# Transfer shuttle for a floor-section welding line

## Who needs it and why
- We are a young line builder selling welding lines to van makers. The first customer's line must run this year, so every unit has to work soon after it reaches the hall.
- We need a floor-mounted lift-and-carry shuttle: it lifts the workpieces off their station pins, carries them one station on, lowers them and returns empty beneath them.

## Work and interfaces
- Four stations, 4,600 mm apart; our fixtures adjust by 10 mm either way.
- Three workpieces move together: 500 kg each, 2.1 m long, flat underneath, resting 1,450 mm above the floor.
- Each is carried at four points, 1,350 mm apart along the line (adjustable by 10 mm) and 730 mm across.
- Our locators, 40 mm tall, bolt on at each point: four M12 on 400 x 76 mm, two 10 mm dowels 480 mm apart.
- Station switches on the far side need 20 mm of stroke above the locators' seats.

## Targets
- Lift 600 mm at up to 0.6 m/s; carry at up to 1.5 m/s; full cycle within 15 s.
- Empty return at least 200 mm below the workpieces.
- Loaded carrying points level within 3 mm.
- At most 20 m long, 1.8 m wide and 2.0 m high, raised.
- Ships in 20-foot containers (5.9 m inside); no single lift above 1 t.
- 400 V three-phase, 125 A.
- One cycle a minute, two shifts; greasing stops at most monthly.
- Hall at 5 to 40 °C, with spatter and grinding dust, inside the line's fence.
- A power cut never lowers the load, even with one holding device failed. People can work beneath it with the drives isolated.

## Business
- Ten machines a year, at a works cost of at most €180,000 each.
- Our shop cuts, folds, welds, machines, grinds and paints; suppliers cast, forge, extrude, mould, print, cut gears and heat-treat.

The designer's answer:

## What the load and the stations ask

The work weighs 1,500 kg. I allow 2,963 kg for the lifted beam and 159 kg for the carriers, both estimates. At rest the lift holds 4,622 kg x 9.81 = 45.3 kN.

A 600 mm stroke in 2 s peaks at 0.6 m/s and needs 0.6 m/s². With 1 kN of friction that is 4,622 x 10.41 + 1,000 = 49.1 kN. A carry stroke takes 4.5 s at 1.5 m/s. Two of each make 13 s.

The belts have a 14 mm pitch, and one taut belt must mesh with every carriage. All spacings are therefore whole teeth: 329 teeth = 4,606 mm between stations and 96 teeth = 1,344 mm between a workpiece's pads. Both lie within the adjustment.

## Where the columns can stand

The pads run from 1,148 to 1,748 mm above the floor. With the locators, a raised workpiece has its underside at 1,788 mm, 105 mm over the columns' top screws. At rest it sits lower than the column tops, so columns may stand only in the gaps between stations and beyond the ends. The end columns, 8,400 mm from the middle, leave 198 mm to the end workpiece.

| Choice | Taken | Rejected | Why |
|---|---|---|---|
| Supports | Five columns | Three, 8,400 mm apart | Two 1.23 kN pads bend a rail tube 0.4 mm over 3,480 mm between seats; over 7,280 mm it is 4.6 mm, beyond the 3 mm allowed |
| Lift drive | One line shaft, two gearmotors | Five synchronised servo lifts | Five motors, brakes, encoders and inverters work against the cost aim; a shaft also keeps the slides together without control |
| Carry drive | Fixed motor, two belts | Motor riding on a rack | The motor's mass and cables would travel 4.6 m each way in every cycle |
| Carry motor | Hanging under a right-angle gearbox | In line with the cross shaft | The 500 mm motor alone would make the machine 1.74 m wide, leaving 60 mm for a gearbox |

## Five slides on one shaft

Each column has a 32-tooth pulley below, an idler above and a 100 mm steel-cord belt clamped to the slide. The pitch radius is 32 x 14 / 2π = 71.3 mm.

- **Motors:** 2 x 75 Nm x 36 x 0.95 / 0.0713 m = 71.9 kN; I rate it at 70 kN. At rest the load uses 65%. Top speed needs 2,893 rpm of 3,000.
- **Brakes:** one 140 Nm brake holds 140 x 36 / 0.0713 = 70.7 kN, so either holds the load alone. Whenever the lift stands, both close together; 0.3 s apart, a failed first brake would let the load sink.
- **Shaft:** at its motor's limit a gearbox gives 2,565 Nm. That is 48 MPa in the 90 x 5 mm tubes and 79 MPa in the 55 mm shaft ends. Joints and locking assemblies carry 4 kNm.
- **Middle belt:** it serves 4,600 of 16,800 mm, about 27.5%. At the torque limit that is 19.7 kN before preload, against about 20 kN allowed. Preload comes on top, so it has to be worked out and the inverters set lower to suit; moving the load takes 13.5 kN here.

Keyless locking assemblies let each hub turn to any angle, so all slides can be set to one height. The slides run on two size 35 rails with four blocks.

For work underneath, 30 mm pins enter bushes on the yokes at 310 or 600 mm of lift, eight at each height. If one pin bears the whole middle share, 12.5 kN acts about 17.5 mm from the ear: 219 Nm, or 83 MPa, where quenched and tempered 42CrMo4 yields at 650 MPa or more. Sixteen sensors keep the lift stopped unless every pin is parked.

Pushing the pins by hand would mean reaching under the raised beam. So each machine's kit has a 1.5 m rod of 20 mm steel tube with a 10 mm hook, used from the far side, which the knobs face. The hook pushes on a pin's knob and draws the pin back by the neck behind it, where 14 mm stay free with the pin home. The hand stays 1 m outside the beam, and clear of any work up to 3 m wide.

## A beam that grows

The rails are 150 x 200 x 5 mm steel tubes under aluminium tracks. They are bolted fast at the drive end, where the cables hang. The farthest seat is 15,680 mm away. Even if the whole beam grew like aluminium, 20 K would give 15,680 x 23.5e-6 x 20 = 7.4 mm. The other seats slide 8 mm each way on greased 1 mm acetal.

The tubes stop 95 mm either side of each inner column, which leaves room to set rollers through holes in the track floor. Track joints lie 210 mm from those columns, over a tube and never over a gap.

## Carrying one station on

Twelve carriages run on grooved rollers between 12 mm hardened rods. Moving 1,659 kg at 1.05 m/s² takes 1.7 kN before friction. The motor gives 36 Nm x 7.2 x 0.95 / 0.0713 m = 3.45 kN, rated 3.4 kN, and 5.1 kN at peak. A jointed cross shaft drives both 55 mm belts, which return inside the steel tubes.

## Materials and processes at ten machines a year

| Pieces | Material | Process | What it asks of the shape |
|---|---|---|---|
| Columns, 50 a year | Cast iron | Sand casting, milling, grinding | 1.2° draft, 12 mm walls, 4 mm stock; one ear layout omits the outer ears |
| Tracks, 338 m a year | 6063-T6 | Extrusion | One section; lips are rolled over the rods |
| Rails, yokes | S355 | Sawing, plate cutting, welding | Flat plates and stock tube |
| Slides | S355 | Laser cutting, grinding, drilling | One flat 24 mm plate |
| Bases, covers | S235 | Cutting, folding, welding | Flat plates, straight bends |
| Shafts, lock pins | 42CrMo4 | Turning, milling, grinding | Round bar |
| Pulleys, idlers | C45 | Turning, groove milling | Open groove flanks |
| Carriages, saddles, pads | 6061-T6 | Milling | Flat bar, two or three set-ups |
| Liners, belt skids | Acetal | Cutting from sheet | Flat |

Castings put ears, bearing bosses and sills in one piece; a welded box would need each one placed and welded 50 times a year. That serves the cost aim. So does the track, whose one die serves eight lengths a machine.

## Bought units

Gearmotors, cardan joints, belts, guides, rollers, bearings, bellows, shock absorbers and sensors are trade parts. Electric pumps grease the lift guides during work. The bellows are flame-resistant, and felts wipe the rods.

## Power to a moving beam

All lines end at a box on a post by the drive end. Lift motor cables run along the floor. A hanging cable chain takes the carry motor's cables, bus and earth to the beam. The bus continues to the pumps, pin sensors and carrier sensors. Hoses run from each pump through a distributor to four guide blocks.

Screwed clips hold the carrier sensors' lead at five track pads; without them it would hang free for 4.2 m. Nine more hold the belt switches' leads where they come down on the column plates.

## Erection and service

Yokes are aligned on their slides at a trial assembly, where the dowel holes are reamed through both, and each pair stays together. On site, columns, shafts and gearmotors go up one after another. Yokes, rails and tracks follow. The carriage trains run in before the idler-end track sections close the line, and then the carry belts are threaded.

Slip joints draw back to free a gearmotor. Saddles lift straight out to free a carry belt.

## Check against the brief

| Target | Verdict |
|---|---|
| Three 500 kg workpieces | Met by calculation: 49.1 kN moving, 70 kN rated; the lower torque limit that the middle belt needs must still leave those 49.1 kN |
| Station and support spacing | Met: 4,606 mm, which shifts the end fixtures by 9 of their 10 mm; 1,344 x 730 mm |
| Locator and switch interfaces | Met: hole pattern as given; cams rise 22 mm |
| 600 mm; 0.6 and 1.5 m/s | Met by calculation: the motors need 2,893 of 3,000 rpm and 1,446 of 1,450 rpm |
| Cycle of 15 s | To be tested; 13 s calculated, without slowing where the work is picked up and set down or waiting for the brakes to open |
| 200 mm below the work | Met: 262 mm with locators, 280 mm at the cams |
| Level within 3 mm | To be tested; about 2 mm from shaft twist, plus belt stretch and rail sag. With 0.4 mm of sag, some 0.6 mm is left for the stretch, which has to be worked out from the belt maker's stiffness before release; if it is more, the shaft tubes must be stiffer |
| 20 x 1.8 x 2.0 m | Met: 17.8 x 1.54 x 1.77 m |
| 20-foot container | Met: longest piece 4.6 m |
| 1 t lift | To be weighed; about 0.5 t for a finished column |
| 125 A | To be tested; 52.7 kW, about 93 A estimated |
| 5 to 40 °C | Met for growth: at most 7.4 of 8 mm, if the sliding seats are centred at 20 °C |
| Spatter and dust | To be tested |
| Two shifts; monthly greasing | To be tested; cardan joints are greased by hand |
| Holding the load | Missed: both brakes hold the standing load, and either is enough, but in a power cut in mid-stroke they close 0.3 s apart, and if the first fails, the load sinks until the second closes. Biting there at once, the two brakes could put 27.5% of 141 kN, or 39 kN, on the middle belt, against about 20 kN allowed. Before release, the lift's inverters and brakes need a power reserve that brings it to a stand first; its energy and stopping ramp have to be worked out and tested. For work beneath, the pins hold it |
| €180,000 | Not costed; served by two lift drives, castings and one track section. Suppliers' prices and our shop hours have to be added up before release |
| Running this year, soon after delivery | Not shown; lead times and erection hours have to be worked out |

Weak spots, all still open:

- The middle belt has almost no margin at the torque limit, even before preload. That limit must come down.
- There is no fall catch and no second belt in a column, so a parted belt can drop the beam there. One or the other must be added before release. A slack-belt switch stops the lift, and nobody goes beneath without the pins in. These are pushed and drawn with the hooked rod, never by hand.
- Buffers and absorbers take an overrun at 0.2 m/s, not at full speed. The safety controller must hold that limit near the ends.
- The supplier must confirm 75 Nm lasting torque from the fan-cooled motors.
- Many cut edges are dressed by hand, and the pulleys need many set-ups. Both have to be costed.
- The leads of the lift, pin, park and column sensors and of the last carrier sensor, and the one across the first yoke, still lack a cord grip; places for these have to be worked out.

The model still lacks the power reserve, the lower torque limit, a fall catch or second belts, and these last cord grips. The hooked rod is loose kit and is left out of it.

design.py (build123d, millimetres) builds the pieces and their assembly, and ends with product, the parts list, where each made piece names the folder of its shop programs. Its other words: bodies: what moves as one, the first standing still; joins: how the copies of a body hold; joints: a tree, each at 0 in the pose drawn; stops: copies that meet at the end of a range; loops: pins that close a linkage; couples: gears, screws, belts and cables; cables: drawn only; order: each copy with the way it comes from, and how far; show: about six seconds of the product at work; stands: false if it is held, hung or bolted down; mounted: what a wall, door or bench holds; slings: cloth or cord fast to two bodies; carries: the load of its use; yearly: how many are made in a year; spec: the ratings, loads, sizes and flows of such a product; drives: what moves each axis; tools: tool points with their payload; tolerances: datums, sizes and fits that matter, by piece. Part 1 of 5:

FILE: design.py
"""Lift-and-carry transfer shuttle: five belt columns on one line shaft lift a twin-rail beam, and two belts move its carriers one station on."""

import math
from collections import defaultdict, namedtuple
from functools import cache

from build123d import *


# ---------------------------------------------------------------- Axes and layout
BAY, END_BAY = 4600, 3800
END_X = BAY + END_BAY
COLUMN_X = [-END_X, -BAY, 0, BAY, END_X]
LIFT_STROKE = 600
OVERTRAVEL = 10  # free travel of both axes past each working end, up to the buffers
SHAFT_Y, SHAFT_Z = 40, 205
RAIL_Y = 365

# Open-ended toothed belts HTD 14M, whose ends meet in a clamp; drawn endless and without their teeth
BELT_PITCH, TEETH = 14, 32
PULLEY_D, GROOVE_DEPTH, GROOVE_R, GROOVE_FLANK, TIP_R = 139.8, 6.3, 4.85, 7, 1.5  # ISO 13050 H14M
POCKET_W, POCKET_DEPTH = 10, 6  # for a belt tooth in a clamp
BELT_T = 4.1
LIFT_BELT_W, LIFT_PULLEY_W = 100, 108
CARRY_BELT_W, CARRY_PULLEY_W = 55, 62
FLANGE_D, FLANGE_BORE, FLANGE_T, FLANGE_PRESS = 156, 120, 4, 0.08
FLANGE_FLARE = 1.5
DEGREES_PER_MM = 360 / (TEETH * BELT_PITCH)
SLIP = 0.04  # comes off every shaft under a keyed hub
LEAD_IN, LASER_PLAY, REAM_STOCK = 1, 0.3, 0.3
EDGE_BREAK = 0.3  # on cut edges that lie open to the hand, by chamfer mill on the main plates and faces, elsewhere by hand; drawn sharp

# Bearings: bore, outside, width. Keys DIN 6885: width, height, length, depth in the shaft, shaft
FOOT_BEARING = (60, 110, 34)  # BS2-2212-2RS
IDLER_BEARING = (40, 80, 23)  # 4208
SEAT_PRESS, BORE_PRESS = 0.012, 0.02  # k6 and M7, for the rings that turn
SEAT_PLAY, BORE_PLAY = 0.016, 0.02  # g6 and H7, for the rings that stand
FLOAT = 1  # end play each way of a column's floating bearing
FOOT_SEAT_D = FOOT_BEARING[1] + BORE_PLAY
Key = namedtuple("Key", "width height length depth shaft")
PULLEY_KEY = Key(20, 12, 100, 7.5, 70)
CARRY_KEY = Key(14, 9, 56, 5.5, 50)
COUPLING_KEY = CARRY_KEY._replace(length=45)
CIRCLIPS = {40: (37.5, 1.75), 60: (57, 2)}  # DIN 471: groove diameter, thickness

# Column base
FLOOR_L, FLOOR_W, FLOOR_T, ANCHOR_EDGE = 950, 740, 25, 40
BASE_L, BASE_W, BASE_T = 600, 450, 40
BASE_WINDOW = (480, 330, 120)
FLOOR_NOTCH_X, FLOOR_NOTCH = -135, 14
JACK_PAD_L, JACK_PAD_W = 75, 50
SOLE_T = 10
FLOOR_EARTH, HANGER_EARTH, EARTH_LUG = (-300, 290), (-40, 105), 14
FOOT_Z = FLOOR_T + BASE_T + SOLE_T
FOOT_L, FOOT_W, FOOT_T = 594, 440, 35
FOOT_LEDGE, LEDGE_L, LEDGE_R = 19, 130, 10
JACK_X, JACK_Y, FOOT_BOLT_STEP, BACK_BOLT = 267, 192, 68, (245, 156)

# Column, about its shaft axis
DRAFT, FOOT_DRAFT, STOCK, CAST_FILLET = 1.2, 1, 4, 6
COLUMN_HALF, COLUMN_BACK_HALF, COLUMN_WALL = 215, (116, 155), 12
COLUMN_FRONT, COLUMN_BACK, COLUMN_TOP = -78, 182, 1288
HEAD_TOP, HEAD_BACK, HEAD_WALL = 1357, 45, 37
FOOT_UNDER = FOOT_Z - SHAFT_Z
FOOT_TOP = FOOT_UNDER + FOOT_T
TRUNK_BOTTOM, TRUNK_TOP = FOOT_TOP - 10, HEAD_TOP + STOCK
BOSS_D, BOSS_X, SEAT_X, CORED_BORE, CAP_NOTCH = 190, 275, 215, 92, 160
PORT_D, PORT_BOSS_D, PORT_Y, BACK_BOSS_Y = 115, 200, -262, 280
CAP_D, CAP_T, CAP_PCD = 220, 15, 160
EAR_X, EAR_D, EAR_FRONT, EAR_BACK, EAR_Z = 287, 84, -120, 16, (760, 1050)
WINDOW_HALF, SILL_HALF, SILL_Y = 108, 100, -135
SIDE_PORT_Z, SIDE_PORT = (895, 1225), (70, 44)
GUIDE_X, GUIDE_SEAT, GUIDE_Z = 140, -84, 275
IDLER_Z, LIFT_TENSION_X, LIFT_AXLE_L = 1170, 85, 210
FORK_X, FORK_T, FORK_HALF, FORK_BOLT_Y, AXLE_FLATS = 69, 12, 42, (-30, 12), 34
LUG_X, LUG_Z, LUG_W, LUG_T, LUG_BACK = 219, 570, 50, 16, 15  # thin enough to be fed through the wall
EYE_X = 182
SENSOR_X, SENSOR_Z = 184, (195, 770, 1075)  # low, high, transfer; they scan a strip of the slide that has no holes
GLAND_Z, BUS_GLAND_Z, BELT_SWITCH_Z = 190, 540, 600
BREATHER_X, BREATHER_Y, COLUMN_SENSOR_Y, COLUMN_SENSOR_Z = -75, 120, -22, 990
PIN_D, PIN_L, PIN_PROUD, PIN_TRAVEL, PIN_LOCK_Y = 30, 190, 3, 30, -30
PARK_SENSOR_OUT, PARK_SENSOR_IN = 73, 27
BUSH_D, BUSH_WALL, BUSH_L = 51, 8, 35
LOCK_PLATE_T = 3

# Profile rail guide, size 35
GUIDE_W, GUIDE_H, GUIDE_L, GUIDE_PITCH, GUIDE_END, GUIDE_WEB = 34, 29, 1080, 80, 20, 17
BLOCK_W, BLOCK_H, BLOCK_L, BLOCK_HOLES = 70, 55, 112, 50
NIPPLE_L, NIPPLE_DOWN = 12, 10

# Slide: x along the line, y up from its lower edge, z forward from its back
SLIDE_W, SLIDE_H, SLIDE_T, SLIDE_Z = 440, 600, 24, 385
SLIDE_Y = SHAFT_Y + GUIDE_SEAT - BLOCK_H
BLOCK_UP = (185, 485)
CLAMP_W, CLAMP_TEETH, CLAMP_T, CLAMP_UP = 148, 19, 22, 148
CLAMP_L = CLAMP_TEETH * BELT_PITCH
BELT_BLOCK_T = 65
BUFFER_D, BUFFER_H, BUFFER_OUT = 40, 40, 38
BUFFERS = [(-52, -1), (0, -1), (52, -1), (0, 1)]  # across, and the end of the belt block: three below, one above
SILL_Z = tuple(SLIDE_Z - SHAFT_Z + CLAMP_UP + lift + side * (CLAMP_L / 2 + BUFFER_H + OVERTRAVEL) for lift, side in ((0, -1), (LIFT_STROKE, 1)))
SKIRT_T, STRIP_T, SKIRT_UP = 4, 6, 30
GUARD_T, GUARD_W, GUARD_UP, MANIFOLD_UP = 3, 72, (130, 575), (290, 440)
OUTLETS = (-54, -18, 18, 54)
PUMP_X, PUMP_OUT, PUMP_DOWN, BRACKET_T, BRACKET_W = 160, 158, 90, 6, 110
COLUMN_HEIGHT, HOOD_L, HOOD_W, HOOD_T, HOOD_BACK, HOOD_TAB = 1680, 476, 105, 5, -47, (120, 58)
HOOD_H = COLUMN_HEIGHT - SHAFT_Z - HEAD_TOP
FOLDS, FOLD_DEPTH, BELLOWS_HALF, BELLOWS_FRONT, BELLOWS_BACK = 16, 24, 243, 28, -84
BELLOWS_H = COLUMN_HEIGHT - HOOD_T - SLIDE_Z - SLIDE_H
BELLOWS_SCREW_X, BELLOWS_SCREW_DOWN, BELLOWS_SCREW_Y = 170, 15, -75

# Line shaft
HUB_X, HUB_L, HUB_D, HUB_BORE = 305, 95, 130, 55
LOCKING_D, LOCKING_L, LOCKING_HEADS, LOCKING_GRIP = 85, 64, 8, 0.08
CARDAN_D, CARDAN_PCD, CARDAN_SPIGOT, CARDAN_FLANGE, CARDAN_L = 180, 155.5, 110, 14, 200  # flange ISO 7646
SLIP_JOINT_L, SLIP_SLEEVE_D = 370, 100
SHAFT_END, STUB_END = HUB_X + HUB_L, 262
SHAFT_TUBE_D, SHAFT_TUBE_WALL = 90, 5
MOTOR_BEFORE, MOTOR_SHAFT_END = 1590, 260
END_TUBE_L = END_BAY - 2 * SHAFT_END - CARDAN_L - SLIP_JOINT_L
LONG_TUBE_L = BAY - MOTOR_BEFORE - MOTOR_SHAFT_END - SHAFT_END - CARDAN_L - SLIP_JOINT_L
SHORT_TUBE_L = MOTOR_BEFORE - MOTOR_SHAFT_END - SHAFT_END - CARDAN_L - SLIP_JOINT_L
MOTOR_PLATE_L, MOTOR_PLATE_W, MOTOR_PLATE_Y = 370, 525, -122
LIFT_MOTOR_Y, LIFT_MOTOR_END, LIFT_MOTOR_SQUARE, CARRY_MOTOR_SQUARE = -260, 730, 190, 180
LIFT_PLUG_X, LIFT_PLUG_Y, LIFT_PLUGS = 690, -380, ((-35, 46), (25, 26))  # height and diameter of the power and the encoder plug
LIFT_CABLES, LIFT_CABLE_BEND = (25, 9), 75  # diameters of the power and the encoder cable
FAN_D, FAN_L, INTAKE_SLOTS = 150, 40, 11  # on each lift motor
VENT_W, VENT_PITCH, VENT_DEPTH = 8, 12, 10
EXHAUST_X, EXHAUST_L, EXHAUST_SLOTS = 200, 70, 12

# Yokes and rail tubes
ARM_T, CROSS_X, CROSS_L, CROSS_SIDE, CROSS_WALL = 25, 490, 860, 120, 5
GUSSET_T, SEAT_T, RAIL_FOOT_T = 10, 20, 25
SEAT_L, SEAT_OUT, SEAT_IN, SEAT_MID = 440, 185, 160, 560
RAIL_FOOT_W, RAIL_FOOT_L, END_WINDOW = 200, 260, (290, 90)
TOE_L, TOE_W, TOE_H, TOE_LAP, TOE_BOLT_Y = 160, 45, 45, 14, 11
# The rails are bolted to the last column's yoke alone; on all others they slide lengthwise as they warm and cool
LINER_T, LINER_L, LINER_EAR, GROWTH = 1, 280, 15, 8
FOOT_PLAY, SIDE_PLAY = 0.2, 0.3  # of a sliding foot, upward and to each side
SEAT_BUSH_D, SEAT_BUSH_COLLAR, SEAT_BUSH_COLLAR_T = 28, 40, 4
HEEL_W, HEEL_H = 6, 1  # track clips rock on a heel, so that their screws press the toe down
TUBE_W, TUBE_H, TUBE_WALL, TUBE_Z, TUBE_GAP = 150, 200, 5, 750, 190
SEAT_Z = TUBE_Z - RAIL_FOOT_T - SEAT_T
CROSS_Z = SEAT_Z - CROSS_SIDE / 2
END_RAIL_L = END_BAY - 1.5 * TUBE_GAP
MID_RAIL_L = BAY - TUBE_GAP
PAD_L, PAD_W, PAD_T = 140, 166, 25
PAD_X = [-8135, -7690, -6740, -5790, -5030, -3960, -3160, -2075, -1280, -390, 390, 1280, 2075, 3160, 3960, 5190, 5790, 6740, 7690, 8135]
CLIP_H, CLIP_BOLT_Y = 35, 70
SKID_X, SKID_L, SKID_H, SKID_T, SKID_BOLT_X = MID_RAIL_L / 2 - 90, 100, 165, 20, 25
BUS_Y, BUS_UP = -RAIL_Y - 40, 6
LEAD_EYE, LEAD_STUD = 12.5, 10  # from a lead clip's screw to its lead, and that screw's length
RAIL_LEAD_OUT, LEAD_CLIP_X = 12, [-7690, -6740, -5790, -5030, -3960]  # at these pads of the far rail
FLOOR_LEAD_UP, FLOOR_LEAD_X, FLOOR_CLIP_Y = 6, 170, 340

# Track: y from its middle, z from its underside
TRACK_Z = TUBE_Z + TUBE_H + PAD_T
TRACK_W, TRACK_H, TRACK_WALL, TRACK_FLOOR = 120, 137, 14, 8
TRACK_ENDS = [-8420, -4390, 210, 4810, 8490]
SIDE_GROOVE_Z, SIDE_GROOVE_H, SIDE_GROOVE_DEPTH = (18, 80), 16.4, 6
ROD_D, ROD_Y, ROD_Z = 12, 43, 40
ROD_CHAMFER = 0.4  # leads the rollers over the joints
ROD_LIP_T, ROD_LIP_WRAP = 2, 25  # the lip is rolled so many degrees past the rod's top
SERVICE_D, SERVICE_HOLES = 38, [(-30, -19), (30, 19)]  # in the floor at each inner column, where the rollers are set or changed from below
JOINT_DOWEL_D, JOINT_DOWEL_L, JOINT_DOWEL_Z = 6, 24, 58  # they line up the rods at each joint
SPLICE_L, SPLICE_W, SPLICE_T, SPLICE_HOLE_X = 280, 16, 8, 90
COVER_L, COVER_T, COVER_OUT, COVER_IN, COVER_H, COVER_HOLE_X = 720, 3, 79, 34, 88, 300
COVER_X = [-4450, 850, 4730]
LIP_Y = (TRACK_W - TRACK_WALL) / 2
WALL_SCREW_Z = (62, 110)

# Carriers
STATION, CARRIER_PAIR = 329 * BELT_PITCH, 96 * BELT_PITCH  # whole teeth, so that one taut belt meshes with all six carriages
CARRIER_X = [bay * STATION + side * CARRIER_PAIR / 2 for bay in (-0.5, 0.5, 1.5) for side in (-1, 1)]
HOME_X = [x - STATION for x in CARRIER_X[:2]]
CARRIER_L, CARRIER_W, CARRIER_H, CARRIER_T, CARRIER_TOP = 550, 130, 26, 18, 1148
CARRY_Z, CARRY_DRIVE_X = 995, 8770
CARRY_IDLER_X = CARRY_DRIVE_X - 1238 * BELT_PITCH
BELT_BACK_Z = CARRY_Z + PULLEY_D / 2 + BELT_T
CARRIAGE_TEETH, CARRIAGE_W, CARRIAGE_H = 24, 88, 39
CARRIAGE_L = CARRIAGE_TEETH * BELT_PITCH
SADDLE_T, NECK_W = 15, 56
SADDLE_H = CARRIER_TOP - CARRIER_T - BELT_BACK_Z
ROLLER_D, ROLLER_W, ROLLER_REACH = 35, 15.9, 21.75  # LFR5201-12
TIE_SIDE, TIE_WALL, TIE_X, TIE_END = 25, 2, 152, 15
SHORT_TIE_L = CARRIER_X[1] - CARRIER_X[0] - 2 * (TIE_X - TIE_END)
LONG_TIE_L = CARRIER_X[2] - CARRIER_X[1] - 2 * (TIE_X - TIE_END)
CAM_T, CAM_RISE = 5, 22
WIPER_X, WIPER_Y, STRIKER_L, STRIKER_BOLT_X = 151, 24, 40, (136, TIE_X)
STOP_L, STOP_W, STOP_H, ABSORBER_D, ABSORBER_OUT, ABSORBER_STROKE = 50, 60, 55, 25, 45, 25
STOP_Z = BELT_BACK_Z - CARRIAGE_H - TIE_SIDE / 2 - TRACK_Z
STOP_X = CARRIER_X[-1] + CARRIAGE_L / 2 + OVERTRAVEL + ABSORBER_OUT + STOP_L / 2
CARRY_SENSOR_X = [x + side * 200 for x in (HOME_X[0], CARRIER_X[0]) for side in (-1, 1)]
SENSOR_HOLE_X = 28
SENSOR_FACE_D, SENSOR_FACE_PROUD = 18, 6
SENSOR_FACE_UP = CARRIER_TOP - CARRIER_H / 2 - TRACK_Z - WALL_SCREW_Z[1]

# End housings, about their pulley axes
CHEEK_T, CHEEK_UP, CHEEK_DOWN = 12, 127, 139
IDLER_NOSE, DRIVE_NOSE = 175, 130
SPACER_L, SPACER_H, SPACER_T = 160, 80, 40
NUT_PLATE = (104, 68, 12)
CHEEK_Y = TRACK_W / 2 + SPACER_T
SPACER_X = [TRACK_ENDS[0] + SPACER_L / 2, TRACK_ENDS[-1] - SPACER_L / 2]
SPACER_Z = TRACK_Z + sum(WALL_SCREW_Z) / 2
CARRY_AXLE_L, CARRY_TENSION_Y = 250, 72
TENSION_X, TENSION_T, TENSION_TAB = -106, 20, 84
TAB_ROOM = 1.5  # behind the tabs, for the scatter of rolled plate; the belt pulls them onto the slots' other side
TAKE_UP = (-40, 10)  # of the axle in its slots
TENSION_H, TENSION_WINDOW = 180, (80, 124)
LID_T, LID_W, LID_TOP, LID_DOWN = 2, 232, 313, 222
BRUSH_L, BRUSH_W, BRUSH_T = 105, 24, 6
UNIT_D, UNIT_PCD, UNIT_SPIGOT, UNIT_FLANGE, UNIT_H = 165, 138, 110, 14, 54.6  # UCFC210
STAY_D, STAY_WALL, STAY_ROD_L = 51, 15, 1020
CHEEK_STAY_L, HOUSING_STAY_L = 2 * CHEEK_Y, 2 * (RAIL_Y - CHEEK_Y - CHEEK_T)
MOUNT_T, BELL_D, BELL_BORE, BELL_SPIGOT, BELL_L, BELL_PCD = 20, 220, 130, 150, 193, 185
BELL_Y = -RAIL_Y - CHEEK_Y - CHEEK_T - MOUNT_T
COUPLING_D, COUPLING_L, COUPLING_GAP, COUPLING_KEY_Z, COUPLING_OUT = 105, 140, 28, 43, 100
COUPLING_Y = [BELL_Y - BELL_L + COUPLING_OUT, -165, 165]
FAR_SHAFT_END = 470
CARRY_MOTOR_OUT, CARRY_MOTOR_END = 170, -820

# Cable chain and its post
CHAIN_X, CHAIN_Y, CHAIN_Z = 8190, -770, 860
LINK_PITCH, LINK_W, LINK_H, LINK_BEND = 95, 180, 60, 22.5
LINK_ANGLES = [-90] * 6 + [-90 + LINK_BEND * k for k in range(1, 8)] + [90] * 4
POST_X, POST_Y, POST_SIDE, POST_WALL, POST_H = 8350, -785, 100, 6, 868
POST_FOOT_L, POST_FOOT_W, POST_FOOT_T, POST_FOOT_OFF = 250, 220, 12, 45
CHAIN_PLATE_T = 8
BOX_Z, BOX_H, BOX_DEPTH = 440, 480, 80

X, Y, Z = Vector(1, 0, 0), Vector(0, 1, 0), Vector(0, 0, 1)
ON_BASE = (Align.CENTER, Align.CENTER, Align.MIN)
PITCH = {5: 0.8, 6: 1, 8: 1.25, 10: 1.5, 12: 1.75, 14: 2, 16: 2, 20: 2.5, 24: 3, 25: 1.5}
CLEARANCE = {5: 5.5, 6: 6.6, 8: 9, 10: 11, 12: 13.5, 14: 15.5, 16: 17.5, 20: 22}

# ---------------------------------------------------------------- Holes
# d and depth are the drill's or reamer's; thread is (size, depth, pitch); seat is a counterbore's (diameter, depth)
Bore = namedtuple("Bore", "at along d depth thread seat ream blind", defaults=(None, None, False, False))


def drilled(points, along, d, depth, **more):
    return [Bore(Vector(point), along, d, depth, **more) for point in points]


def passing(points, along, size, depth, seat=None):
    return drilled(points, along, CLEARANCE[size], depth, seat=seat)


def tapped(points, along, size, depth, blind=False, pitch=None):
    pitch = pitch or PITCH[size]
    core = {8: 6.8, 12: 10.2}.get(size, size - pitch) if pitch == PITCH[size] else size - pitch
    return drilled(points, along, core, depth + math.ceil(3 * pitch) * blind, thread=(size, depth, pitch), blind=blind)


def pair(x, y=0):
    return [(-x, y), (x, y)]


def four(x, y, centre=(0, 0)):
    return [(centre[0] + i * x, centre[1] + j * y) for i, j in ((-1, -1), (1, -1), (1, 1), (-1, 1))]


def circle(pcd, count, start=0.0):
    turns = [math.radians(start + 360 * k / count) for k in range(count)]
    return [(pcd / 2 * math.cos(turn), pcd / 2 * math.sin(turn)) for turn in turns]


def level(points, z):
    return [(x, y, z) for x, y in points]


def threads(holes):
    """The tapped ones among these holes, as the parts list states them."""
    return [{"male": False, "d": h.thread[0], "pitch": h.thread[2], "from": tuple(h.at), "to": tuple(h.at + h.along * h.thread[1])} for h in holes if h.thread]


def stud(size, top, bottom, pitch=None):
    return [{"male": True, "d": size, "pitch": pitch or PITCH[size], "from": [0, 0, top], "to": [0, 0, bottom]}]


JACKS = four(JACK_X, JACK_Y)
FOOT_BOLTS = pair(JACK_X, FOOT_BOLT_STEP - JACK_Y) + pair(*BACK_BOLT) + four(JACK_X - FOOT_BOLT_STEP, JACK_Y)
CAP_BOLTS = circle(CAP_PCD, 8, 22.5)
CARDAN_BOLTS = circle(CARDAN_PCD, 8, 22.5)
GUIDE_BOLTS = range(GUIDE_END, GUIDE_L, GUIDE_PITCH)
BLOCK_BOLTS = [point for up in BLOCK_UP for centre in pair(GUIDE_X, up) for point in four(BLOCK_HOLES / 2, BLOCK_HOLES / 2, centre)]
CLAMP_BOLTS = [point for up in (-49, 7, 63, 119) for point in pair(64, up)]
CLAMP_SCREWS, CLAMP_SEAT = pair(62, -95) + pair(62, 91), (18, 15)  # these shut the clamp before the slide goes on
ARM_BOLTS, ARM_DOWELS, ARM_DOWEL_D = four(36, 70, (164, 180)), [(160, 108), (160, 283)], 16
GREASE_WAYS = [(side * GUIDE_X, sum(MANIFOLD_UP) / 2 + up / 2) for side, up in zip((-1, 1, 1, -1), OUTLETS)]
BRACKET_BOLTS = pair(38, SKIRT_UP)
SKIRT_BOLTS = [(x + side * PUMP_X, y) for side in (-1, 1) for x, y in BRACKET_BOLTS]
PUMP_BOLTS = pair(35)
HOOD_BOLTS = pair(35, -8)
FORK_BOLTS = [point for y in FORK_BOLT_Y for point in pair(FORK_X, y)]
MOTOR_BOLTS = pair(130, 120) + pair(130, -130)
END_SEAT_BOLTS = four(185, 45)
TOE_BOLTS = pair(50, TOE_BOLT_Y)
CLIP_BOLTS = pair(50, CLIP_BOLT_Y)
SADDLE_BOLTS = four(10 * BELT_PITCH, 37) + four(4 * BELT_PITCH, 37)
ROLLERS = [(x, side * (ROD_Y - ROLLER_REACH)) for x in (-110, 0, 110) for side in (-1, 1)]
CARRIER_BOLTS, CAM_BOLT_X = pair(120), 150
STOP_BOLTS = four(15, 21)
SPACER_BOLTS = four(40, (WALL_SCREW_Z[1] - WALL_SCREW_Z[0]) / 2)
SPACER_DOWELS, SPACER_DOWEL_D = pair(62, SPACER_BOLTS[-1][1]), 12
LID_BOLT_X = (40, 270)
BRUSH_BOLTS = pair(40, LID_TOP - 12)
UNIT_BOLTS = circle(UNIT_PCD, 4, 45)
MOUNT_DOWELS, MOUNT_DOWEL_D = [(-108, -55), (108, 55)], 10
MOUNT_BOLTS = [(x, y) for x, y in four(108, 105) if x < 0 or y > 0]
STAY = (102, -100)  # takes the fourth corner
BELL_BOLTS = circle(BELL_PCD, 4)
LINK_BOLTS = pair(50, LINK_PITCH / 2)
BOX_BOLTS = pair(BOX_H / 2 + 15, 20)
HOLES = {}  # by piece; each list stands above the piece's function


# ---------------------------------------------------------------- Features
def bore(holes, mode=Mode.SUBTRACT):
    """Cuts these holes; threads are plain, at the major diameter."""
    kinds = defaultdict(list)
    for hole in holes:
        kinds[hole[2:]].append(Plane(hole.at, z_dir=hole.along))
    for (d, depth, thread, seat, ream, blind), planes in kinds.items():
        with Locations(*planes):
            for step in (seat, thread, (d, depth)):
                if step:
                    Cylinder(step[0] / 2, step[1], align=ON_BASE, mode=mode)
            if blind:
                drill = d - REAM_STOCK * ream
                with Locations((0, 0, depth)):
                    Cone(drill / 2, 0, 0.3 * drill, align=ON_BASE, mode=mode)


def block(x, y, z, mode=Mode.ADD):
    """A box between two values on each axis; a single value stands for plus and minus."""
    spans = [span if isinstance(span, tuple) else (-span, span) for span in (x, y, z)]
    with Locations(tuple(sum(span) / 2 for span in spans)):
        Box(*(abs(b - a) for a, b in spans), mode=mode)


def barrel(d, start, along, length, mode=Mode.ADD):
    with Locations(Plane(start, z_dir=along)):
        Cylinder(d / 2, length, align=ON_BASE, mode=mode)


def hexagon(across_flats, height):
    with BuildSketch() as sketch:
        RegularPolygon(across_flats / 2, 6, major_radius=False)
    extrude(sketch.sketch, amount=height)


def outline(points, plane=Plane.XY, radius=0):
    """A polygon on a plane, counter-clockwise, with rounded corners if asked."""
    turn = sum(a[0] * b[1] - a[1] * b[0] for a, b in zip(points, points[1:] + points[:1]))
    with BuildSketch(plane) as sketch:
        Polygon(*(points if turn > 0 else points[::-1]), align=None)
        if radius:
            fillet(sketch.vertices(), radius)
    return sketch.sketch


def both_sides(half):
    return half + [(-x, y) for x, y in half[::-1]]


def turned(profile, mode=Mode.ADD):
    """Revolves (radius, z) points about Z."""
    revolve(outline(profile, Plane.XZ), Axis.Z, mode=mode)


def plate(length, width, thickness, holes=(), radius=5, window=None):
    with BuildPart() as part:
        with BuildSketch():
            RectangleRounded(length, width, radius) if radius else Rectangle(length, width)
            if window:
                RectangleRounded(*window, 15, mode=Mode.SUBTRACT)  # lightens what is lifted
        extrude(amount=thickness)
        bore(holes)
    return part.part


def hollow_section(length, width, height, wall, holes=()):
    """A rectangular tube along X, about its middle."""
    with BuildPart() as part:
        with BuildSketch(Plane.YZ):
            RectangleRounded(width, height, 2 * wall)
            RectangleRounded(width - 2 * wall, height - 2 * wall, wall, mode=Mode.SUBTRACT)
        extrude(amount=length / 2, both=True)
        bore(holes)
    return part.part


def round_tube(length, d, wall):
    with BuildPart() as part:
        with BuildSketch():
            Circle(d / 2)
            Circle(d / 2 - wall, mode=Mode.SUBTRACT)
        extrude(amount=length)
    return part.part


def angle(length, leg_y, leg_z, t):
    """Sheet bent square along X, its outer corner on the axis, the inner radius one thickness."""
    with BuildSketch(Plane.YZ) as section:
        Polygon((0, 0), (leg_y, 0), (leg_y, t), (t, t), (t, leg_z), (0, leg_z), align=None)
        fillet(section.vertices().sort_by_distance((t, t, 0))[0], t)
        fillet(section.vertices().sort_by_distance((0, 0, 0))[0], 2 * t)
    extrude(section.sketch, amount=length / 2, both=True)


def key_floor(key):
    return key.shaft / 2 - key.depth


def key_top(key):
    return key_floor(key) + key.height


def keyway_top(key):
    return key_top(key) + 0.3


def key_seats(key, places):
    """Closed key seats on the +X side of a shaft along Z."""
    with BuildSketch(Plane.YZ.offset(key_floor(key))) as seats:
        with Locations(*[(0, z) for z in places]):
            SlotOverall(key.length + 0.2, key.width, rotation=90)
    extrude(seats.sketch, amount=key.height, mode=Mode.SUBTRACT)


def keyway(key, span):
    block((0, keyway_top(key)), key.width / 2, span, Mode.SUBTRACT)


def tooth_places(count):
    return [(k - (count - 1) / 2) * BELT_PITCH for k in range(count)]


def belt_bed(plane, count, belt_width):
    """A recess along the plane's x for the belt's back, and a pocket for each tooth."""
    with BuildSketch(plane) as recess:
        Rectangle(count * BELT_PITCH, belt_width + 2)
    extrude(recess.sketch, amount=-BELT_T, mode=Mode.SUBTRACT)
    with BuildPart() as tooth:
        with BuildSketch():
            SlotOverall(belt_width + 8, POCKET_W, rotation=90)
        extrude(amount=-BELT_T - POCKET_DEPTH)
        fillet(tooth.edges().group_by(Axis.Z)[0], 4)
    with Locations(*[plane.location * Pos(x, 0) for x in tooth_places(count)]):
        add(tooth.part, mode=Mode.SUBTRACT)


# ---------------------------------------------------------------- Column bases
HOLES["floor_plate"] = passing(level(four(FLOOR_L / 2 - ANCHOR_EDGE, FLOOR_W / 2 - ANCHOR_EDGE), FLOOR_T), -Z, 20, FLOOR_T) + tapped([(*FLOOR_EARTH, FLOOR_T)], -Z, 8, 12, blind=True)
HOLES["floor_plate"] += tapped(level(pair(FLOOR_LEAD_X - LEAD_EYE, FLOOR_CLIP_Y), FLOOR_T), -Z, 6, 12, blind=True)


def make_floor_plate():
    with BuildPart() as part:
        with BuildSketch() as sketch:
            Rectangle(FLOOR_L, FLOOR_W)
            chamfer(sketch.vertices(), 18)
            RectangleRounded(*BASE_WINDOW[:2], 40, mode=Mode.SUBTRACT)  # grouting window
            with Locations((FLOOR_NOTCH_X, -FLOOR_W / 2)):
                Rectangle(FLOOR_NOTCH, FLOOR_NOTCH, rotation=45, mode=Mode.SUBTRACT)  # survey notch
        extrude(amount=FLOOR_T)
        bore(HOLES["floor_plate"])
    return part.part


HOLES["base_frame"] = tapped(level(FOOT_BOLTS, BASE_T), -Z, 20, BASE_T)


def make_base_frame():
    with BuildPart() as part:
        with BuildSketch():
            Rectangle(BASE_L, BASE_W)
            RectangleRounded(*BASE_WINDOW, mode=Mode.SUBTRACT)
            with Locations(*four(BASE_L / 2, BASE_W / 2)):
                RectangleRounded(2 * JACK_PAD_L + 3, 2 * JACK_PAD_W + 3, 3, mode=Mode.SUBTRACT)
        extrude(amount=BASE_T)
        bore(HOLES["base_frame"])
    return part.part


def make_jack_pad():
    return plate(JACK_PAD_L, JACK_PAD_W, BASE_T, radius=0)


HOLES["sole_plate"] = passing(level(JACKS, SOLE_T), -Z, 20, SOLE_T)


def make_sole_plate():
    with BuildPart() as part:
        with BuildSketch():
            RectangleRounded(BASE_L, BASE_W, 5)
            RectangleRounded(*BASE_WINDOW, mode=Mode.SUBTRACT)
            with Locations(*FOOT_BOLTS):
                Circle(CLEARANCE[20] / 2, mode=Mode.SUBTRACT)
        extrude(amount=SOLE_T)
        bore(HOLES["sole_plate"])
    return part.part


# ---------------------------------------------------------------- Column
def column_blank(sides):
    """The casting's outside with its machining stock. It is parted on the XZ plane, through the shaft."""
    slope = math.tan(math.radians(DRAFT))
    front_y, back_y = FOOT_W / 2 + SHAFT_Y, FOOT_W / 2 - SHAFT_Y
    top, bottom = TRUNK_TOP, TRUNK_BOTTOM
    front = Plane.XZ.offset(-COLUMN_FRONT)
    with BuildPart() as trunk:
        for z, back_half in zip((bottom, top), COLUMN_BACK_HALF):
            with BuildSketch(Plane.XY.offset(z)) as section:
                add(outline(both_sides([(COLUMN_HALF + slope * COLUMN_FRONT, COLUMN_FRONT), (COLUMN_HALF, 0), (back_half, COLUMN_BACK)])))
                fillet([corner for corner in section.vertices() if abs(corner.Y) > 1], 10)
        loft(ruled=True)
        side = [(COLUMN_FRONT, bottom), (COLUMN_BACK, bottom), (COLUMN_BACK, COLUMN_TOP - 4), (HEAD_BACK, COLUMN_TOP), (HEAD_BACK, top - slope * HEAD_BACK), (0, top), (COLUMN_FRONT, top + slope * COLUMN_FRONT)]
        extrude(outline(side, Plane.YZ), amount=BOSS_X, both=True, mode=Mode.INTERSECT)
        fillet(trunk.edges().sort_by_distance((0, HEAD_BACK, COLUMN_TOP))[0], CAST_FILLET)
    with BuildPart() as bosses:
        reach = BOSS_X + STOCK
        barrel(BOSS_D, (-reach - 2, 0, 0), X, 2 * reach + 4)
        extrude(outline(both_sides([(reach - 1, -100), (reach + 1, 0), (reach - 1, 100)])), amount=BOSS_D, both=True, mode=Mode.INTERSECT)
    with BuildPart() as ear:
        with BuildSketch(Plane.XZ) as eye:
            Circle(EAR_D / 2)
        extrude(eye.sketch, amount=-EAR_FRONT, taper=DRAFT)
        extrude(eye.sketch, amount=-EAR_BACK, taper=DRAFT)
        fillet(ear.edges().group_by(Axis.Y)[-1], 14)
        fillet(ear.edges().group_by(Axis.Y)[0], 5)
    with BuildPart() as part:
        add(trunk.part)
        with BuildSketch(Plane.XZ) as foot:
            with Locations((0, FOOT_UNDER + FOOT_T / 2)):
                RectangleRounded(FOOT_L, FOOT_T + 12, 8)
        extrude(foot.sketch, amount=front_y, taper=FOOT_DRAFT)
        extrude(foot.sketch, amount=-back_y, taper=FOOT_DRAFT)
        add(bosses.part)
        # The port bosses taper from the parting, without a collar at the mouth
        with BuildSketch(Plane.XZ) as port:
            Circle(PORT_BOSS_D / 2 + 6)
        extrude(port.sketch, amount=STOCK - PORT_Y, taper=DRAFT)
        extrude(port.sketch, amount=-BACK_BOSS_Y, taper=DRAFT)
        fillet(part.edges().group_by(Axis.Y)[-1], 8)
        for z in EAR_Z:
            for side in sides:
                with Locations((side * EAR_X, 0, z)):
                    add(ear.part)
                root, tip = side * (COLUMN_HALF - 15), side * (EAR_X + 10)
                web = outline([(root, z - 115), (tip, z - 32), (tip, z + 32), (root, z + 115)], Plane.XZ)
                extrude(web, amount=45, taper=DRAFT)
                extrude(web, amount=-1, taper=DRAFT)
        # A lug on each side props the casting while it lies there, and is milled off last
        for side in (-1, 1):
            tip = EAR_X + EAR_D / 2 if side in sides else FOOT_L / 2
            lug = [(side * x, LUG_Z + up) for up, x in both_sides([(LUG_W / 2, COLUMN_HALF - 15), (LUG_W / 2, tip)])]
            for amount in (LUG_T - LUG_BACK, -LUG_BACK):
                extrude(outline(lug, Plane.XZ), amount=amount, taper=DRAFT)
        # Pads for the guide rails, hoods over the pulleys and sills for the buffers
        for x in (-GUIDE_X, GUIDE_X):
            extrude(outline(four(27, GUIDE_L / 2 + 3, (x, GUIDE_Z + GUIDE_L / 2 - 3)), front), amount=COLUMN_FRONT - GUIDE_SEAT + 5, taper=DRAFT)
        for low, high in ((0, SILL_Z[0] - 10), (SILL_Z[1] + 10, COLUMN_TOP + 5)):
            extrude(outline(both_sides([(SILL_HALF - 5, low), (SILL_HALF - 5, high)]), front), amount=24, taper=DRAFT)
        for z in (SILL_Z[0] - 11, SILL_Z[1] + 11):
            extrude(outline(four(SILL_HALF, 14, (0, z)), front), amount=COLUMN_FRONT - SILL_Y, taper=DRAFT)
        extrude(outline(four(128, 68, (0, 1138)), Plane.XZ.offset(-COLUMN_BACK), 8), amount=-16, taper=DRAFT)
        fillet(part.edges(Select.LAST).group_by(Axis.Y)[0], CAST_FILLET)
    return part.part


@cache
def column_core():
    """The room inside the casting, with the prints that carry it through the window, the port and the side openings."""
    inner, floor, face = COLUMN_HALF - COLUMN_WALL, FOOT_UNDER + 22, COLUMN_FRONT + 20
    with BuildPart() as room:
        plans = [both_sides([(inner - 1, face), (inner, -2), (back_half - 8, COLUMN_BACK - COLUMN_WALL)]) for back_half in COLUMN_BACK_HALF]
        loft([outline(plan, Plane.XY.offset(z), 8) for plan, z in zip(plans, (floor, HEAD_TOP - HEAD_WALL))], ruled=True)
        block(COLUMN_HALF, (HEAD_BACK - 16, COLUMN_BACK), (COLUMN_TOP - 18, HEAD_TOP), Mode.SUBTRACT)
        for side in (-1, 1):
            barrel(BOSS_D - 40, (side * (SEAT_X - 35), 0, 0), X * side, 50, Mode.SUBTRACT)
    with BuildPart() as part:
        add(room.part)
        block(80, (COLUMN_FRONT - 10, 0), (floor, COLUMN_TOP - 18))
        extrude(outline(both_sides([(WINDOW_HALF + 1, SILL_Z[0] + STOCK), (WINDOW_HALF + 1, SILL_Z[1] - STOCK)]), Plane.XZ.offset(-face - 2)), amount=100, taper=DRAFT)
        barrel(CORED_BORE, (-BOSS_X - 60, 0, 0), X, 2 * BOSS_X + 120)
        with BuildSketch(Plane.XZ):
            Circle(PORT_D / 2 + 5)
        extrude(amount=60 - PORT_Y, taper=DRAFT)
        with BuildSketch(Plane.XZ):
            Circle(PORT_BOSS_D / 2 - 15)
        extrude(amount=15 - BACK_BOSS_Y, taper=DRAFT)
        with BuildSketch(Plane.YZ):
            with Locations(*[(0, z) for z in SIDE_PORT_Z]):
                SlotOverall(*SIDE_PORT, rotation=90)
        extrude(amount=COLUMN_HALF + 35, both=True)
    return part.part


# Two seats on drafted faces: the first column's outer side, and the shoulder behind the head
COLUMN_SENSOR = Plane((-COLUMN_HALF, 0, COLUMN_SENSOR_Z), x_dir=Y, z_dir=-X).location * Rot(0, -DRAFT, 0) * Pos(COLUMN_SENSOR_Y, 0)
COLUMN_SENSOR_BOLTS = [(0, -12), (0, 12)]
SHOULDER_SLOPE = 4 / (COLUMN_BACK - HEAD_BACK)
BREATHER = Plane((BREATHER_X, BREATHER_Y, COLUMN_TOP - SHOULDER_SLOPE * (BREATHER_Y - HEAD_BACK)), z_dir=(0, SHOULDER_SLOPE, 1))


def park_seat(side, z):
    """On the slanted wall behind an ear: a sensor that stands square on it has half its face covered by the knob of the parked lock pin"""
    flare = (COLUMN_BACK_HALF[1] - COLUMN_BACK_HALF[0]) / (TRUNK_TOP - TRUNK_BOTTOM)
    inset = COLUMN_HALF - COLUMN_BACK_HALF[0] - flare * (z - TRUNK_BOTTOM)
    slant = math.atan2(inset, COLUMN_BACK)
    y = EAR_FRONT - PIN_PROUD + PIN_L - PARK_SENSOR_OUT * math.sin(slant)
    return Plane((side * (COLUMN_HALF - y * math.tan(slant)), y, z), z_dir=(side * COLUMN_BACK, inset, -flare * y))


def column_holes(sides):
    seats = [park_seat(side, z) for side in sides for z in EAR_Z]
    ears = [(side * EAR_X, z) for side in sides for z in EAR_Z]
    return [
        *passing([(x, y - SHAFT_Y, FOOT_UNDER) for x, y in FOOT_BOLTS], Z, 20, FOOT_T),
        *tapped([(x, y - SHAFT_Y, FOOT_UNDER) for x, y in JACKS], Z, 16, FOOT_T),
        *tapped([(x, GUIDE_SEAT, GUIDE_Z + z) for x in (-GUIDE_X, GUIDE_X) for z in GUIDE_BOLTS], Y, 8, 16, blind=True),
        *[hole for y, way in ((EAR_BACK, -Y), (EAR_FRONT, Y)) for hole in drilled([(x, y, z) for x, z in ears], way, PIN_D + 0.5, (EAR_BACK - EAR_FRONT) / 2 + 1)],
        *[hole for side in sides for hole in tapped([(side * (EAR_X + EAR_D / 2), PIN_LOCK_Y, z) for z in EAR_Z], X * -side, 8, 30)],
        *[hole for side in sides for hole in tapped([(side * BOSS_X, y, z) for y, z in CAP_BOLTS], X * -side, 10, 20, blind=True)],
        *tapped(level(pair(EYE_X), HEAD_TOP), -Z, 24, HEAD_WALL),
        *passing(level(pair(LIFT_TENSION_X), HEAD_TOP), -Z, 16, HEAD_WALL),
        *tapped(level(HOOD_BOLTS, HEAD_TOP), -Z, 8, 23, blind=True),
        *passing(level(FORK_BOLTS, HEAD_TOP), -Z, 6, HEAD_WALL, seat=(11, 7)),
        *tapped([(0, COLUMN_BACK, z) for z in (BELT_SWITCH_Z, BUS_GLAND_Z)], -Y, 20, COLUMN_WALL, pitch=1.5),
        *[hole for seat in seats for hole in tapped([seat.origin], -seat.z_dir, 12, COLUMN_WALL + 1, pitch=1)],
    ]


EAR_SIDES = {"first_column": (1,), "column": (-1, 1)}
HOLES.update({name: column_holes(sides) for name, sides in EAR_SIDES.items()})
HOLES["column"] += [*tapped([(x, PORT_Y, z) for x, z in CAP_BOLTS], Y, 10, 22, blind=True),
                    *tapped([(SENSOR_X, COLUMN_FRONT, z) for z in SENSOR_Z], Y, 12, 20, pitch=1),
                    *tapped([(0, COLUMN_BACK, GLAND_Z)], -Y, 20, COLUMN_WALL, pitch=1.5),
                    *tapped([BREATHER.origin], -BREATHER.z_dir, 16, 17, pitch=1.5)]
HOLES["first_column"] += tapped([(COLUMN_SENSOR * Pos(point)).position for point in COLUMN_SENSOR_BOLTS], -Plane(COLUMN_SENSOR).z_dir, 6, COLUMN_WALL + 1)


def ledge(x, y):
    """The flat under a foot bolt's washer: its inner corner, the way along the foot's edge, and the way out of that edge."""
    across, depth = X * math.copysign(1, x), Y * math.copysign(1, y)
    corner = Vector(x, y - SHAFT_Y, FOOT_TOP + LEDGE_R) - (across + depth) * FOOT_LEDGE
    return (corner, across, depth) if abs(y) == JACK_Y else (corner, depth, across)


LEDGES = [ledge(*bolt) for bolt in FOOT_BOLTS]


@cache
def column_machining():
    """What is milled off the casting: sole, head, port, sills, bosses, guide seats, lugs, bearing seats and ledges."""
    with BuildPart() as part:
        block(FOOT_L, FOOT_W, (FOOT_UNDER - 20, FOOT_UNDER))
        block(FOOT_L, FOOT_W, (HEAD_TOP, HEAD_TOP + 20))
        block(PORT_BOSS_D, (PORT_Y - 20, PORT_Y), PORT_BOSS_D)
        block(WINDOW_HALF, (SILL_Y - 1, GUIDE_SEAT - 6), SILL_Z)
        for side in (-1, 1):
            block((side * BOSS_X, side * FOOT_L), CAP_NOTCH / 2, BOSS_D)
            block((side * BOSS_X, side * FOOT_L), BOSS_D, CAP_NOTCH / 2)
            block((side * (GUIDE_X - GUIDE_W / 2), side * COLUMN_HALF), (GUIDE_SEAT - 10, GUIDE_SEAT), (SILL_Z[0], HEAD_TOP))
            block((side * LUG_X, side * FOOT_L), LUG_T, (LUG_Z - LUG_W, LUG_Z + LUG_W))
            barrel(FOOT_SEAT_D, (side * SEAT_X, 0, 0), X * side, BOSS_X - SEAT_X)
            with Locations(Plane((side * (BOSS_X - LEAD_IN), 0, 0), z_dir=X * side)):
                Cone(FOOT_SEAT_D / 2, FOOT_SEAT_D / 2 + LEAD_IN, LEAD_IN, align=ON_BASE)
        for corner, along, out in LEDGES:
            with BuildSketch(Plane(corner, x_dir=along, z_dir=out)):
                with Locations((LEDGE_L / 2, 0)):
                    SlotCenterToCenter(LEDGE_L, 2 * LEDGE_R)
            extrude(amount=LEDGE_L)
    return part.part


def column(name):
    with BuildPart() as holes:
        bore(HOLES[name], Mode.ADD)
    with BuildPart() as part:
        add(column_blank(EAR_SIDES[name]))
        for room in (column_core(), column_machining(), holes.part):
            add(room, mode=Mode.SUBTRACT)
    return part.part


def make_column():
    return column("column")


def make_first_column():
    """It has no ears on its outer side, and its port and outer bore stay open."""
    return column("first_column")


HOLES["bearing_cap"] = passing(level(CAP_BOLTS, CAP_T), -Z, 10, CAP_T)

SEAL = (60, 80, 8)  # DIN 3760
CAP_SPIGOT = BOSS_X - SEAT_X - FOOT_BEARING[2] - 2 * FLOAT - 0.2
CAP_OUTSIDE = [(54, -CAP_SPIGOT), (54.97, LEAD_IN - CAP_SPIGOT), (54.97, 0), (CAP_D / 2, 0), (CAP_D / 2, CAP_T - 2), (CAP_D / 2 - 2, CAP_T)]
CAP_INSIDE = [(49, -CAP_SPIGOT), (49, -18), (32, -18), (32, CAP_T - SEAL[2] - 1), (SEAL[1] / 2, CAP_T - SEAL[2] - 1), (SEAL[1] / 2, CAP_T - LEAD_IN), (SEAL[1] / 2 + LEAD_IN, CAP_T)]


def make_bearing_cap():
    with BuildPart() as part:
        turned(CAP_OUTSIDE + CAP_INSIDE[::-1])
        bore(HOLES["bearing_cap"])
    return part.part


PORT_COVER_T = 10


def make_port_cover():
    with BuildPart() as part:
        with BuildSketch():
            Circle(PORT_BOSS_D / 2)
            with Locations(*CAP_BOLTS):
                Circle(CLEARANCE[10] / 2, mode=Mode.SUBTRACT)
        extrude(amount=PORT_COVER_T)
    return part.part


PIN_DETENT = PIN_LOCK_Y - EAR_FRONT + PIN_PROUD
PIN_OUTSIDE = [(PIN_D / 2 - 3, 0), (PIN_D / 2, 6), (PIN_D / 2, PIN_L - 2), (PIN_D / 2 - 2, PIN_L)]
# Diameter, from, to: the waist that limits its travel, a detent at each end of that, and the neck behind the knob
PIN_GROOVES = [(27, PIN_DETENT - 4.5, PIN_DETENT + PIN_TRAVEL + 4.5), *[(25, z - 1.5, z + 1.5) for z in (PIN_DETENT, PIN_DETENT + PIN_TRAVEL)], (16, PIN_L - 24, PIN_L - 7)]


def make_lock_pin():
    """Drawn parked. One push on its knob sends it into the bush of the raised yoke arm; a spring plunger holds it at both ends"""
    with BuildPart() as part:
        turned([(0, 0), *PIN_OUTSIDE, (0, PIN_L)])
        for d, start, end in PIN_GROOVES:
            turned([(d / 2, start), (PIN_D, start), (PIN_D, end), (d / 2, end)], Mode.SUBTRACT)
    return part.part


def make_lock_bush():
    """Welded behind the yoke arm, it takes the lock pin close to the ear"""
    return round_tube(BUSH_L, BUSH_D, BUSH_WALL)


FORK_TOP = HEAD_TOP - HEAD_WALL - IDLER_Z
HOLES["axle_fork"] = tapped([(x, FORK_TOP, FORK_T / 2) for x in FORK_BOLT_Y], -Y, 6, 22, blind=True)


def make_axle_fork():
    """Hangs under the head and guides the idler's axle by its flats; the origin is on that axle"""
    slot, back, tip = (AXLE_FLATS + LASER_PLAY) / 2, FORK_BOLT_Y[1] + FORK_T, -35
    with BuildPart() as part:
        legs = both_sides([(slot, 42), (slot, tip + 10), (slot + 7, tip), (FORK_HALF, tip)])
        extrude(outline([*legs[:4], (FORK_HALF, 70), (back, 95), (back, FORK_TOP), (-FORK_HALF, FORK_TOP), *legs[4:]], radius=2), amount=FORK_T)
        bore(HOLES["axle_fork"])
    return part.part


def make_lock_plate():
    """Its twelve-point holes drop over the heads of both tension screws and keep their setting"""
    with BuildPart() as part:
        with BuildSketch():
            SlotCenterToCenter(2 * LIFT_TENSION_X, 44)
            with Locations(*pair(LIFT_TENSION_X)):
                for turn in (0, 30):
                    RegularPolygon(HEX_HEADS[16][0] / 2 + LASER_PLAY, 6, major_radius=False, rotation=turn, mode=Mode.SUBTRACT)
            with Locations(*HOOD_BOLTS):
                Circle(CLEARANCE[8] / 2, mode=Mode.SUBTRACT)
        extrude(amount=LOCK_PLATE_T)
    return part.part


# ---------------------------------------------------------------- Shafts, pulleys and idlers
def bearing_seat(bearing, start, oversize):
    """A seat that begins at a shoulder and ends with its circlip's groove."""
    r, end = (bearing[0] + oversize) / 2, start + bearing[2]
    groove, t = CIRCLIPS[bearing[0]]
    return [(r, start), (r, end), (groove / 2, end), (groove / 2, end + t + 0.15), ((bearing[0] - SLIP) / 2, end + t + 0.15)]


def shaft_half(coupled, floats):
    """One half of a column shaft, from its middle outward. The floating bearing stands clear of the casting's shoulder."""
    r, end, shoulder = (FOOT_BEARING[0] - SLIP) / 2, (HUB_BORE - SLIP) / 2, SEAT_X + FLOAT * floats
    half = [((PULLEY_KEY.shaft - SLIP) / 2, shoulder - LEAD_IN), (PULLEY_KEY.shaft / 2 - LEAD_IN, shoulder), *bearing_seat(FOOT_BEARING, shoulder, SEAT_PRESS)]
    if not coupled:
        return half + [(r, STUB_END - LEAD_IN), (r - LEAD_IN, STUB_END)]
    return half + [(r, HUB_X - 2), (r - LEAD_IN / 2, HUB_X), (end, HUB_X), (end, SHAFT_END - LEAD_IN), (end - LEAD_IN, SHAFT_END)]


def shaft(lower, upper):
    """A solid shaft from two halves."""
    turned([(0, -lower[-1][1]), *[(r, -z) for r, z in lower[::-1]], *upper, (0, upper[-1][1])])


COLUMN_SHAFT = (shaft_half(coupled=True, floats=True), shaft_half(coupled=True, floats=False))
END_COLUMN_SHAFT = (shaft_half(coupled=False, floats=True), COLUMN_SHAFT[1])


def make_column_shaft():
    with BuildPart() as part:
        shaft(*COLUMN_SHAFT)
        key_seats(PULLEY_KEY, [0])
    return part.part


def make_end_column_shaft():
    with BuildPart() as part:
        shaft(*END_COLUMN_SHAFT)
        key_seats(PULLEY_KEY, [0])
    return part.part


def pulley_outside(width, d=PULLEY_D):
    """The upper half of a pulley's outside, with the spigot for its flange."""
    r, end = (FLANGE_BORE + FLANGE_PRESS) / 2, width / 2 + FLANGE_T
    return [(d / 2, width / 2), (r, width / 2), (r, end - 0.5), (r - 0.5, end)]


def keyed_inside(length, key):
    return [(key.shaft / 2, length / 2 - LEAD_IN), (key.shaft / 2 + LEAD_IN, length / 2)]


def idler_inside(width):
    r, end = (IDLER_BEARING[1] - BORE_PRESS) / 2, width / 2 + FLANGE_T
    return [(r - 4, end - IDLER_BEARING[2]), (r, end - IDLER_BEARING[2]), (r, end - LEAD_IN), (r + LEAD_IN, end)]


GROOVE_CENTRE = PULLEY_D / 2 - GROOVE_DEPTH + GROOVE_R


@cache
def toothed_section():
    """Each groove has a round root, flanks that open outward, and rounded tips; ball-milled in place of hobbing"""
    flank = Vector(1, 0).rotate(Axis.Z, GROOVE_FLANK)
    root = Vector(0, GROOVE_R).rotate(Axis.Z, GROOVE_FLANK)
    side = [(point.X, point.Y) for point in (root, root + flank * GROOVE_R)]
    with BuildSketch() as section:
        Circle(PULLEY_D / 2)
        with PolarLocations(GROOVE_CENTRE, TEETH):
            Circle(GROOVE_R, mode=Mode.SUBTRACT)
            Polygon(*[(x, -y) for x, y in side], *side[::-1], align=None, mode=Mode.SUBTRACT)
        fillet([tip for tip in section.vertices() if math.hypot(tip.X, tip.Y) > PULLEY_D / 2 - 0.01], TIP_R)
    return section.sketch


def pulley(width, inside):
    half = inside + pulley_outside(width, PULLEY_D - 2 * GROOVE_DEPTH - 2)[::-1]
    turned(half + [(r, -z) for r, z in half[::-1]])
    with BuildSketch() as rim:
        add(toothed_section())
        Circle(FLANGE_BORE / 2 - 1, mode=Mode.SUBTRACT)
    extrude(rim.sketch, amount=width / 2, both=True)


def set_screw_holes(radius, key, places=(0,)):
    return tapped([(radius, 0, z) for z in places], -X, 8, radius - keyway_top(key))


HOLES["lift_pulley"] = set_screw_holes(PULLEY_D / 2 - 3, PULLEY_KEY)
HOLES["carry_pulley"] = set_screw_holes(PULLEY_D / 2 - 3, CARRY_KEY)


def make_lift_pulley():
    with BuildPart() as part:
        pulley(LIFT_PULLEY_W, keyed_inside(LIFT_PULLEY_W + 2 * FLANGE_T, PULLEY_KEY))
        keyway(PULLEY_KEY, LIFT_PULLEY_W)
        bore(HOLES["lift_pulley"])
    return part.part


def make_carry_pulley():
    with BuildPart() as part:
        pulley(CARRY_PULLEY_W, keyed_inside(CARRY_PULLEY_W + 2 * FLANGE_T, CARRY_KEY))
        keyway(CARRY_KEY, CARRY_PULLEY_W)
        bore(HOLES["carry_pulley"])
    return part.part


def make_lift_idler():
    with BuildPart() as part:
        pulley(LIFT_PULLEY_W, idler_inside(LIFT_PULLEY_W))
    return part.part


def make_carry_idler():
    with BuildPart() as part:
        pulley(CARRY_PULLEY_W, idler_inside(CARRY_PULLEY_W))
    return part.part


FLANGE_RIM = [(PULLEY_D / 2, 0), (FLANGE_D / 2, FLANGE_FLARE), (FLANGE_D / 2, FLANGE_T)]


def make_pulley_flange():
    """Its inner face flares away from the belt."""
    with BuildPart() as part:
        turned([(FLANGE_BORE / 2, 0), *FLANGE_RIM, (FLANGE_BORE / 2, FLANGE_T)])
    return part.part


def idler_shoulder(width):
    return width / 2 + FLANGE_T - IDLER_BEARING[2]


def axle_half(width, length):
    r = (IDLER_BEARING[0] - SLIP) / 2
    return [(24, idler_shoulder(width)), *bearing_seat(IDLER_BEARING, idler_shoulder(width), -SEAT_PLAY), (r, length / 2 - LEAD_IN), (r - LEAD_IN, length / 2)]


HOLES["lift_axle"] = tapped([(20, 0, z) for z in (-LIFT_TENSION_X, LIFT_TENSION_X)], -X, 16, IDLER_BEARING[0])
HOLES["carry_axle"] = tapped([(20, 0, z) for z in (-CARRY_TENSION_Y, CARRY_TENSION_Y)], -X, 16, IDLER_BEARING[0])
HOLES["carry_axle"] += [hole for side in (-1, 1) for hole in tapped([(0, 0, side * CARRY_AXLE_L / 2)], Z * -side, 12, 20, blind=True)]  # for a puller
FLATS_X = FORK_X - FORK_T / 2 - 0.5


def make_lift_axle():
    with BuildPart() as part:
        half = axle_half(LIFT_PULLEY_W, LIFT_AXLE_L)
        shaft(half, half)
        for side, end in four(1, 1):
            block(AXLE_FLATS, (side * AXLE_FLATS / 2, side * AXLE_FLATS), (end * FLATS_X, end * LIFT_AXLE_L), Mode.SUBTRACT)
        bore(HOLES["lift_axle"])
    return part.part


def make_carry_axle():
    with BuildPart() as part:
        half = axle_half(CARRY_PULLEY_W, CARRY_AXLE_L)
        shaft(half, half)
        bore(HOLES["carry_axle"])
    return part.part


# ---------------------------------------------------------------- Line shaft
HUB_FLANGE, LOCKING_Z = 30, HUB_L - LOCKING_HEADS - LOCKING_L
HUB_OUTSIDE = [(HUB_D / 2 - 2, 0), (HUB_D / 2, 2), (HUB_D / 2, HUB_L - HUB_FLANGE), (CARDAN_D / 2 - 2, HUB_L - HUB_FLANGE), (CARDAN_D / 2, HUB_L - HUB_FLANGE + 2), (CARDAN_D / 2, HUB_L),
               ((CARDAN_SPIGOT - SLIP) / 2, HUB_L), ((CARDAN_SPIGOT - SLIP) / 2, HUB_L + 2), (CARDAN_SPIGOT / 2 - 0.5, HUB_L + 2.5)]
HUB_INSIDE = [(HUB_BORE / 2 + LEAD_IN, 0), (HUB_BORE / 2, LEAD_IN), (HUB_BORE / 2, LOCKING_Z), (LOCKING_D / 2, LOCKING_Z), (LOCKING_D / 2, HUB_L + 1.5), (LOCKING_D / 2 + LEAD_IN, HUB_L + 2.5)]
HOLES["coupling_hub"] = tapped(level(CARDAN_BOLTS, HUB_L), -Z, 14, HUB_FLANGE)


def make_coupling_hub():
    """A locking assembly holds it at any angle, so that all five slides are set to one height."""
    with BuildPart() as part:
        turned(HUB_OUTSIDE + HUB_INSIDE[::-1])
        bore(HOLES["coupling_hub"])
    return part.part


def make_end_shaft_tube():
    return round_tube(END_TUBE_L, SHAFT_TUBE_D, SHAFT_TUBE_WALL)


def make_long_shaft_tube():
    return round_tube(LONG_TUBE_L, SHAFT_TUBE_D, SHAFT_TUBE_WALL)


def make_short_shaft_tube():
    return round_tube(SHORT_TUBE_L, SHAFT_TUBE_D, SHAFT_TUBE_WALL)


HOLES["motor_plate"] = [*tapped([(x, y - MOTOR_PLATE_Y, FLOOR_T) for x, y in MOTOR_BOLTS], -Z, 16, FLOOR_T),
                        *passing(level(pair(MOTOR_PLATE_L / 2 - 35, 35 - MOTOR_PLATE_W / 2) + pair(MOTOR_PLATE_L / 2 - 22, 190), FLOOR_T), -Z, 16, FLOOR_T)]


def make_motor_plate():
    return plate(MOTOR_PLATE_L, MOTOR_PLATE_W, FLOOR_T, HOLES["motor_plate"], 12)
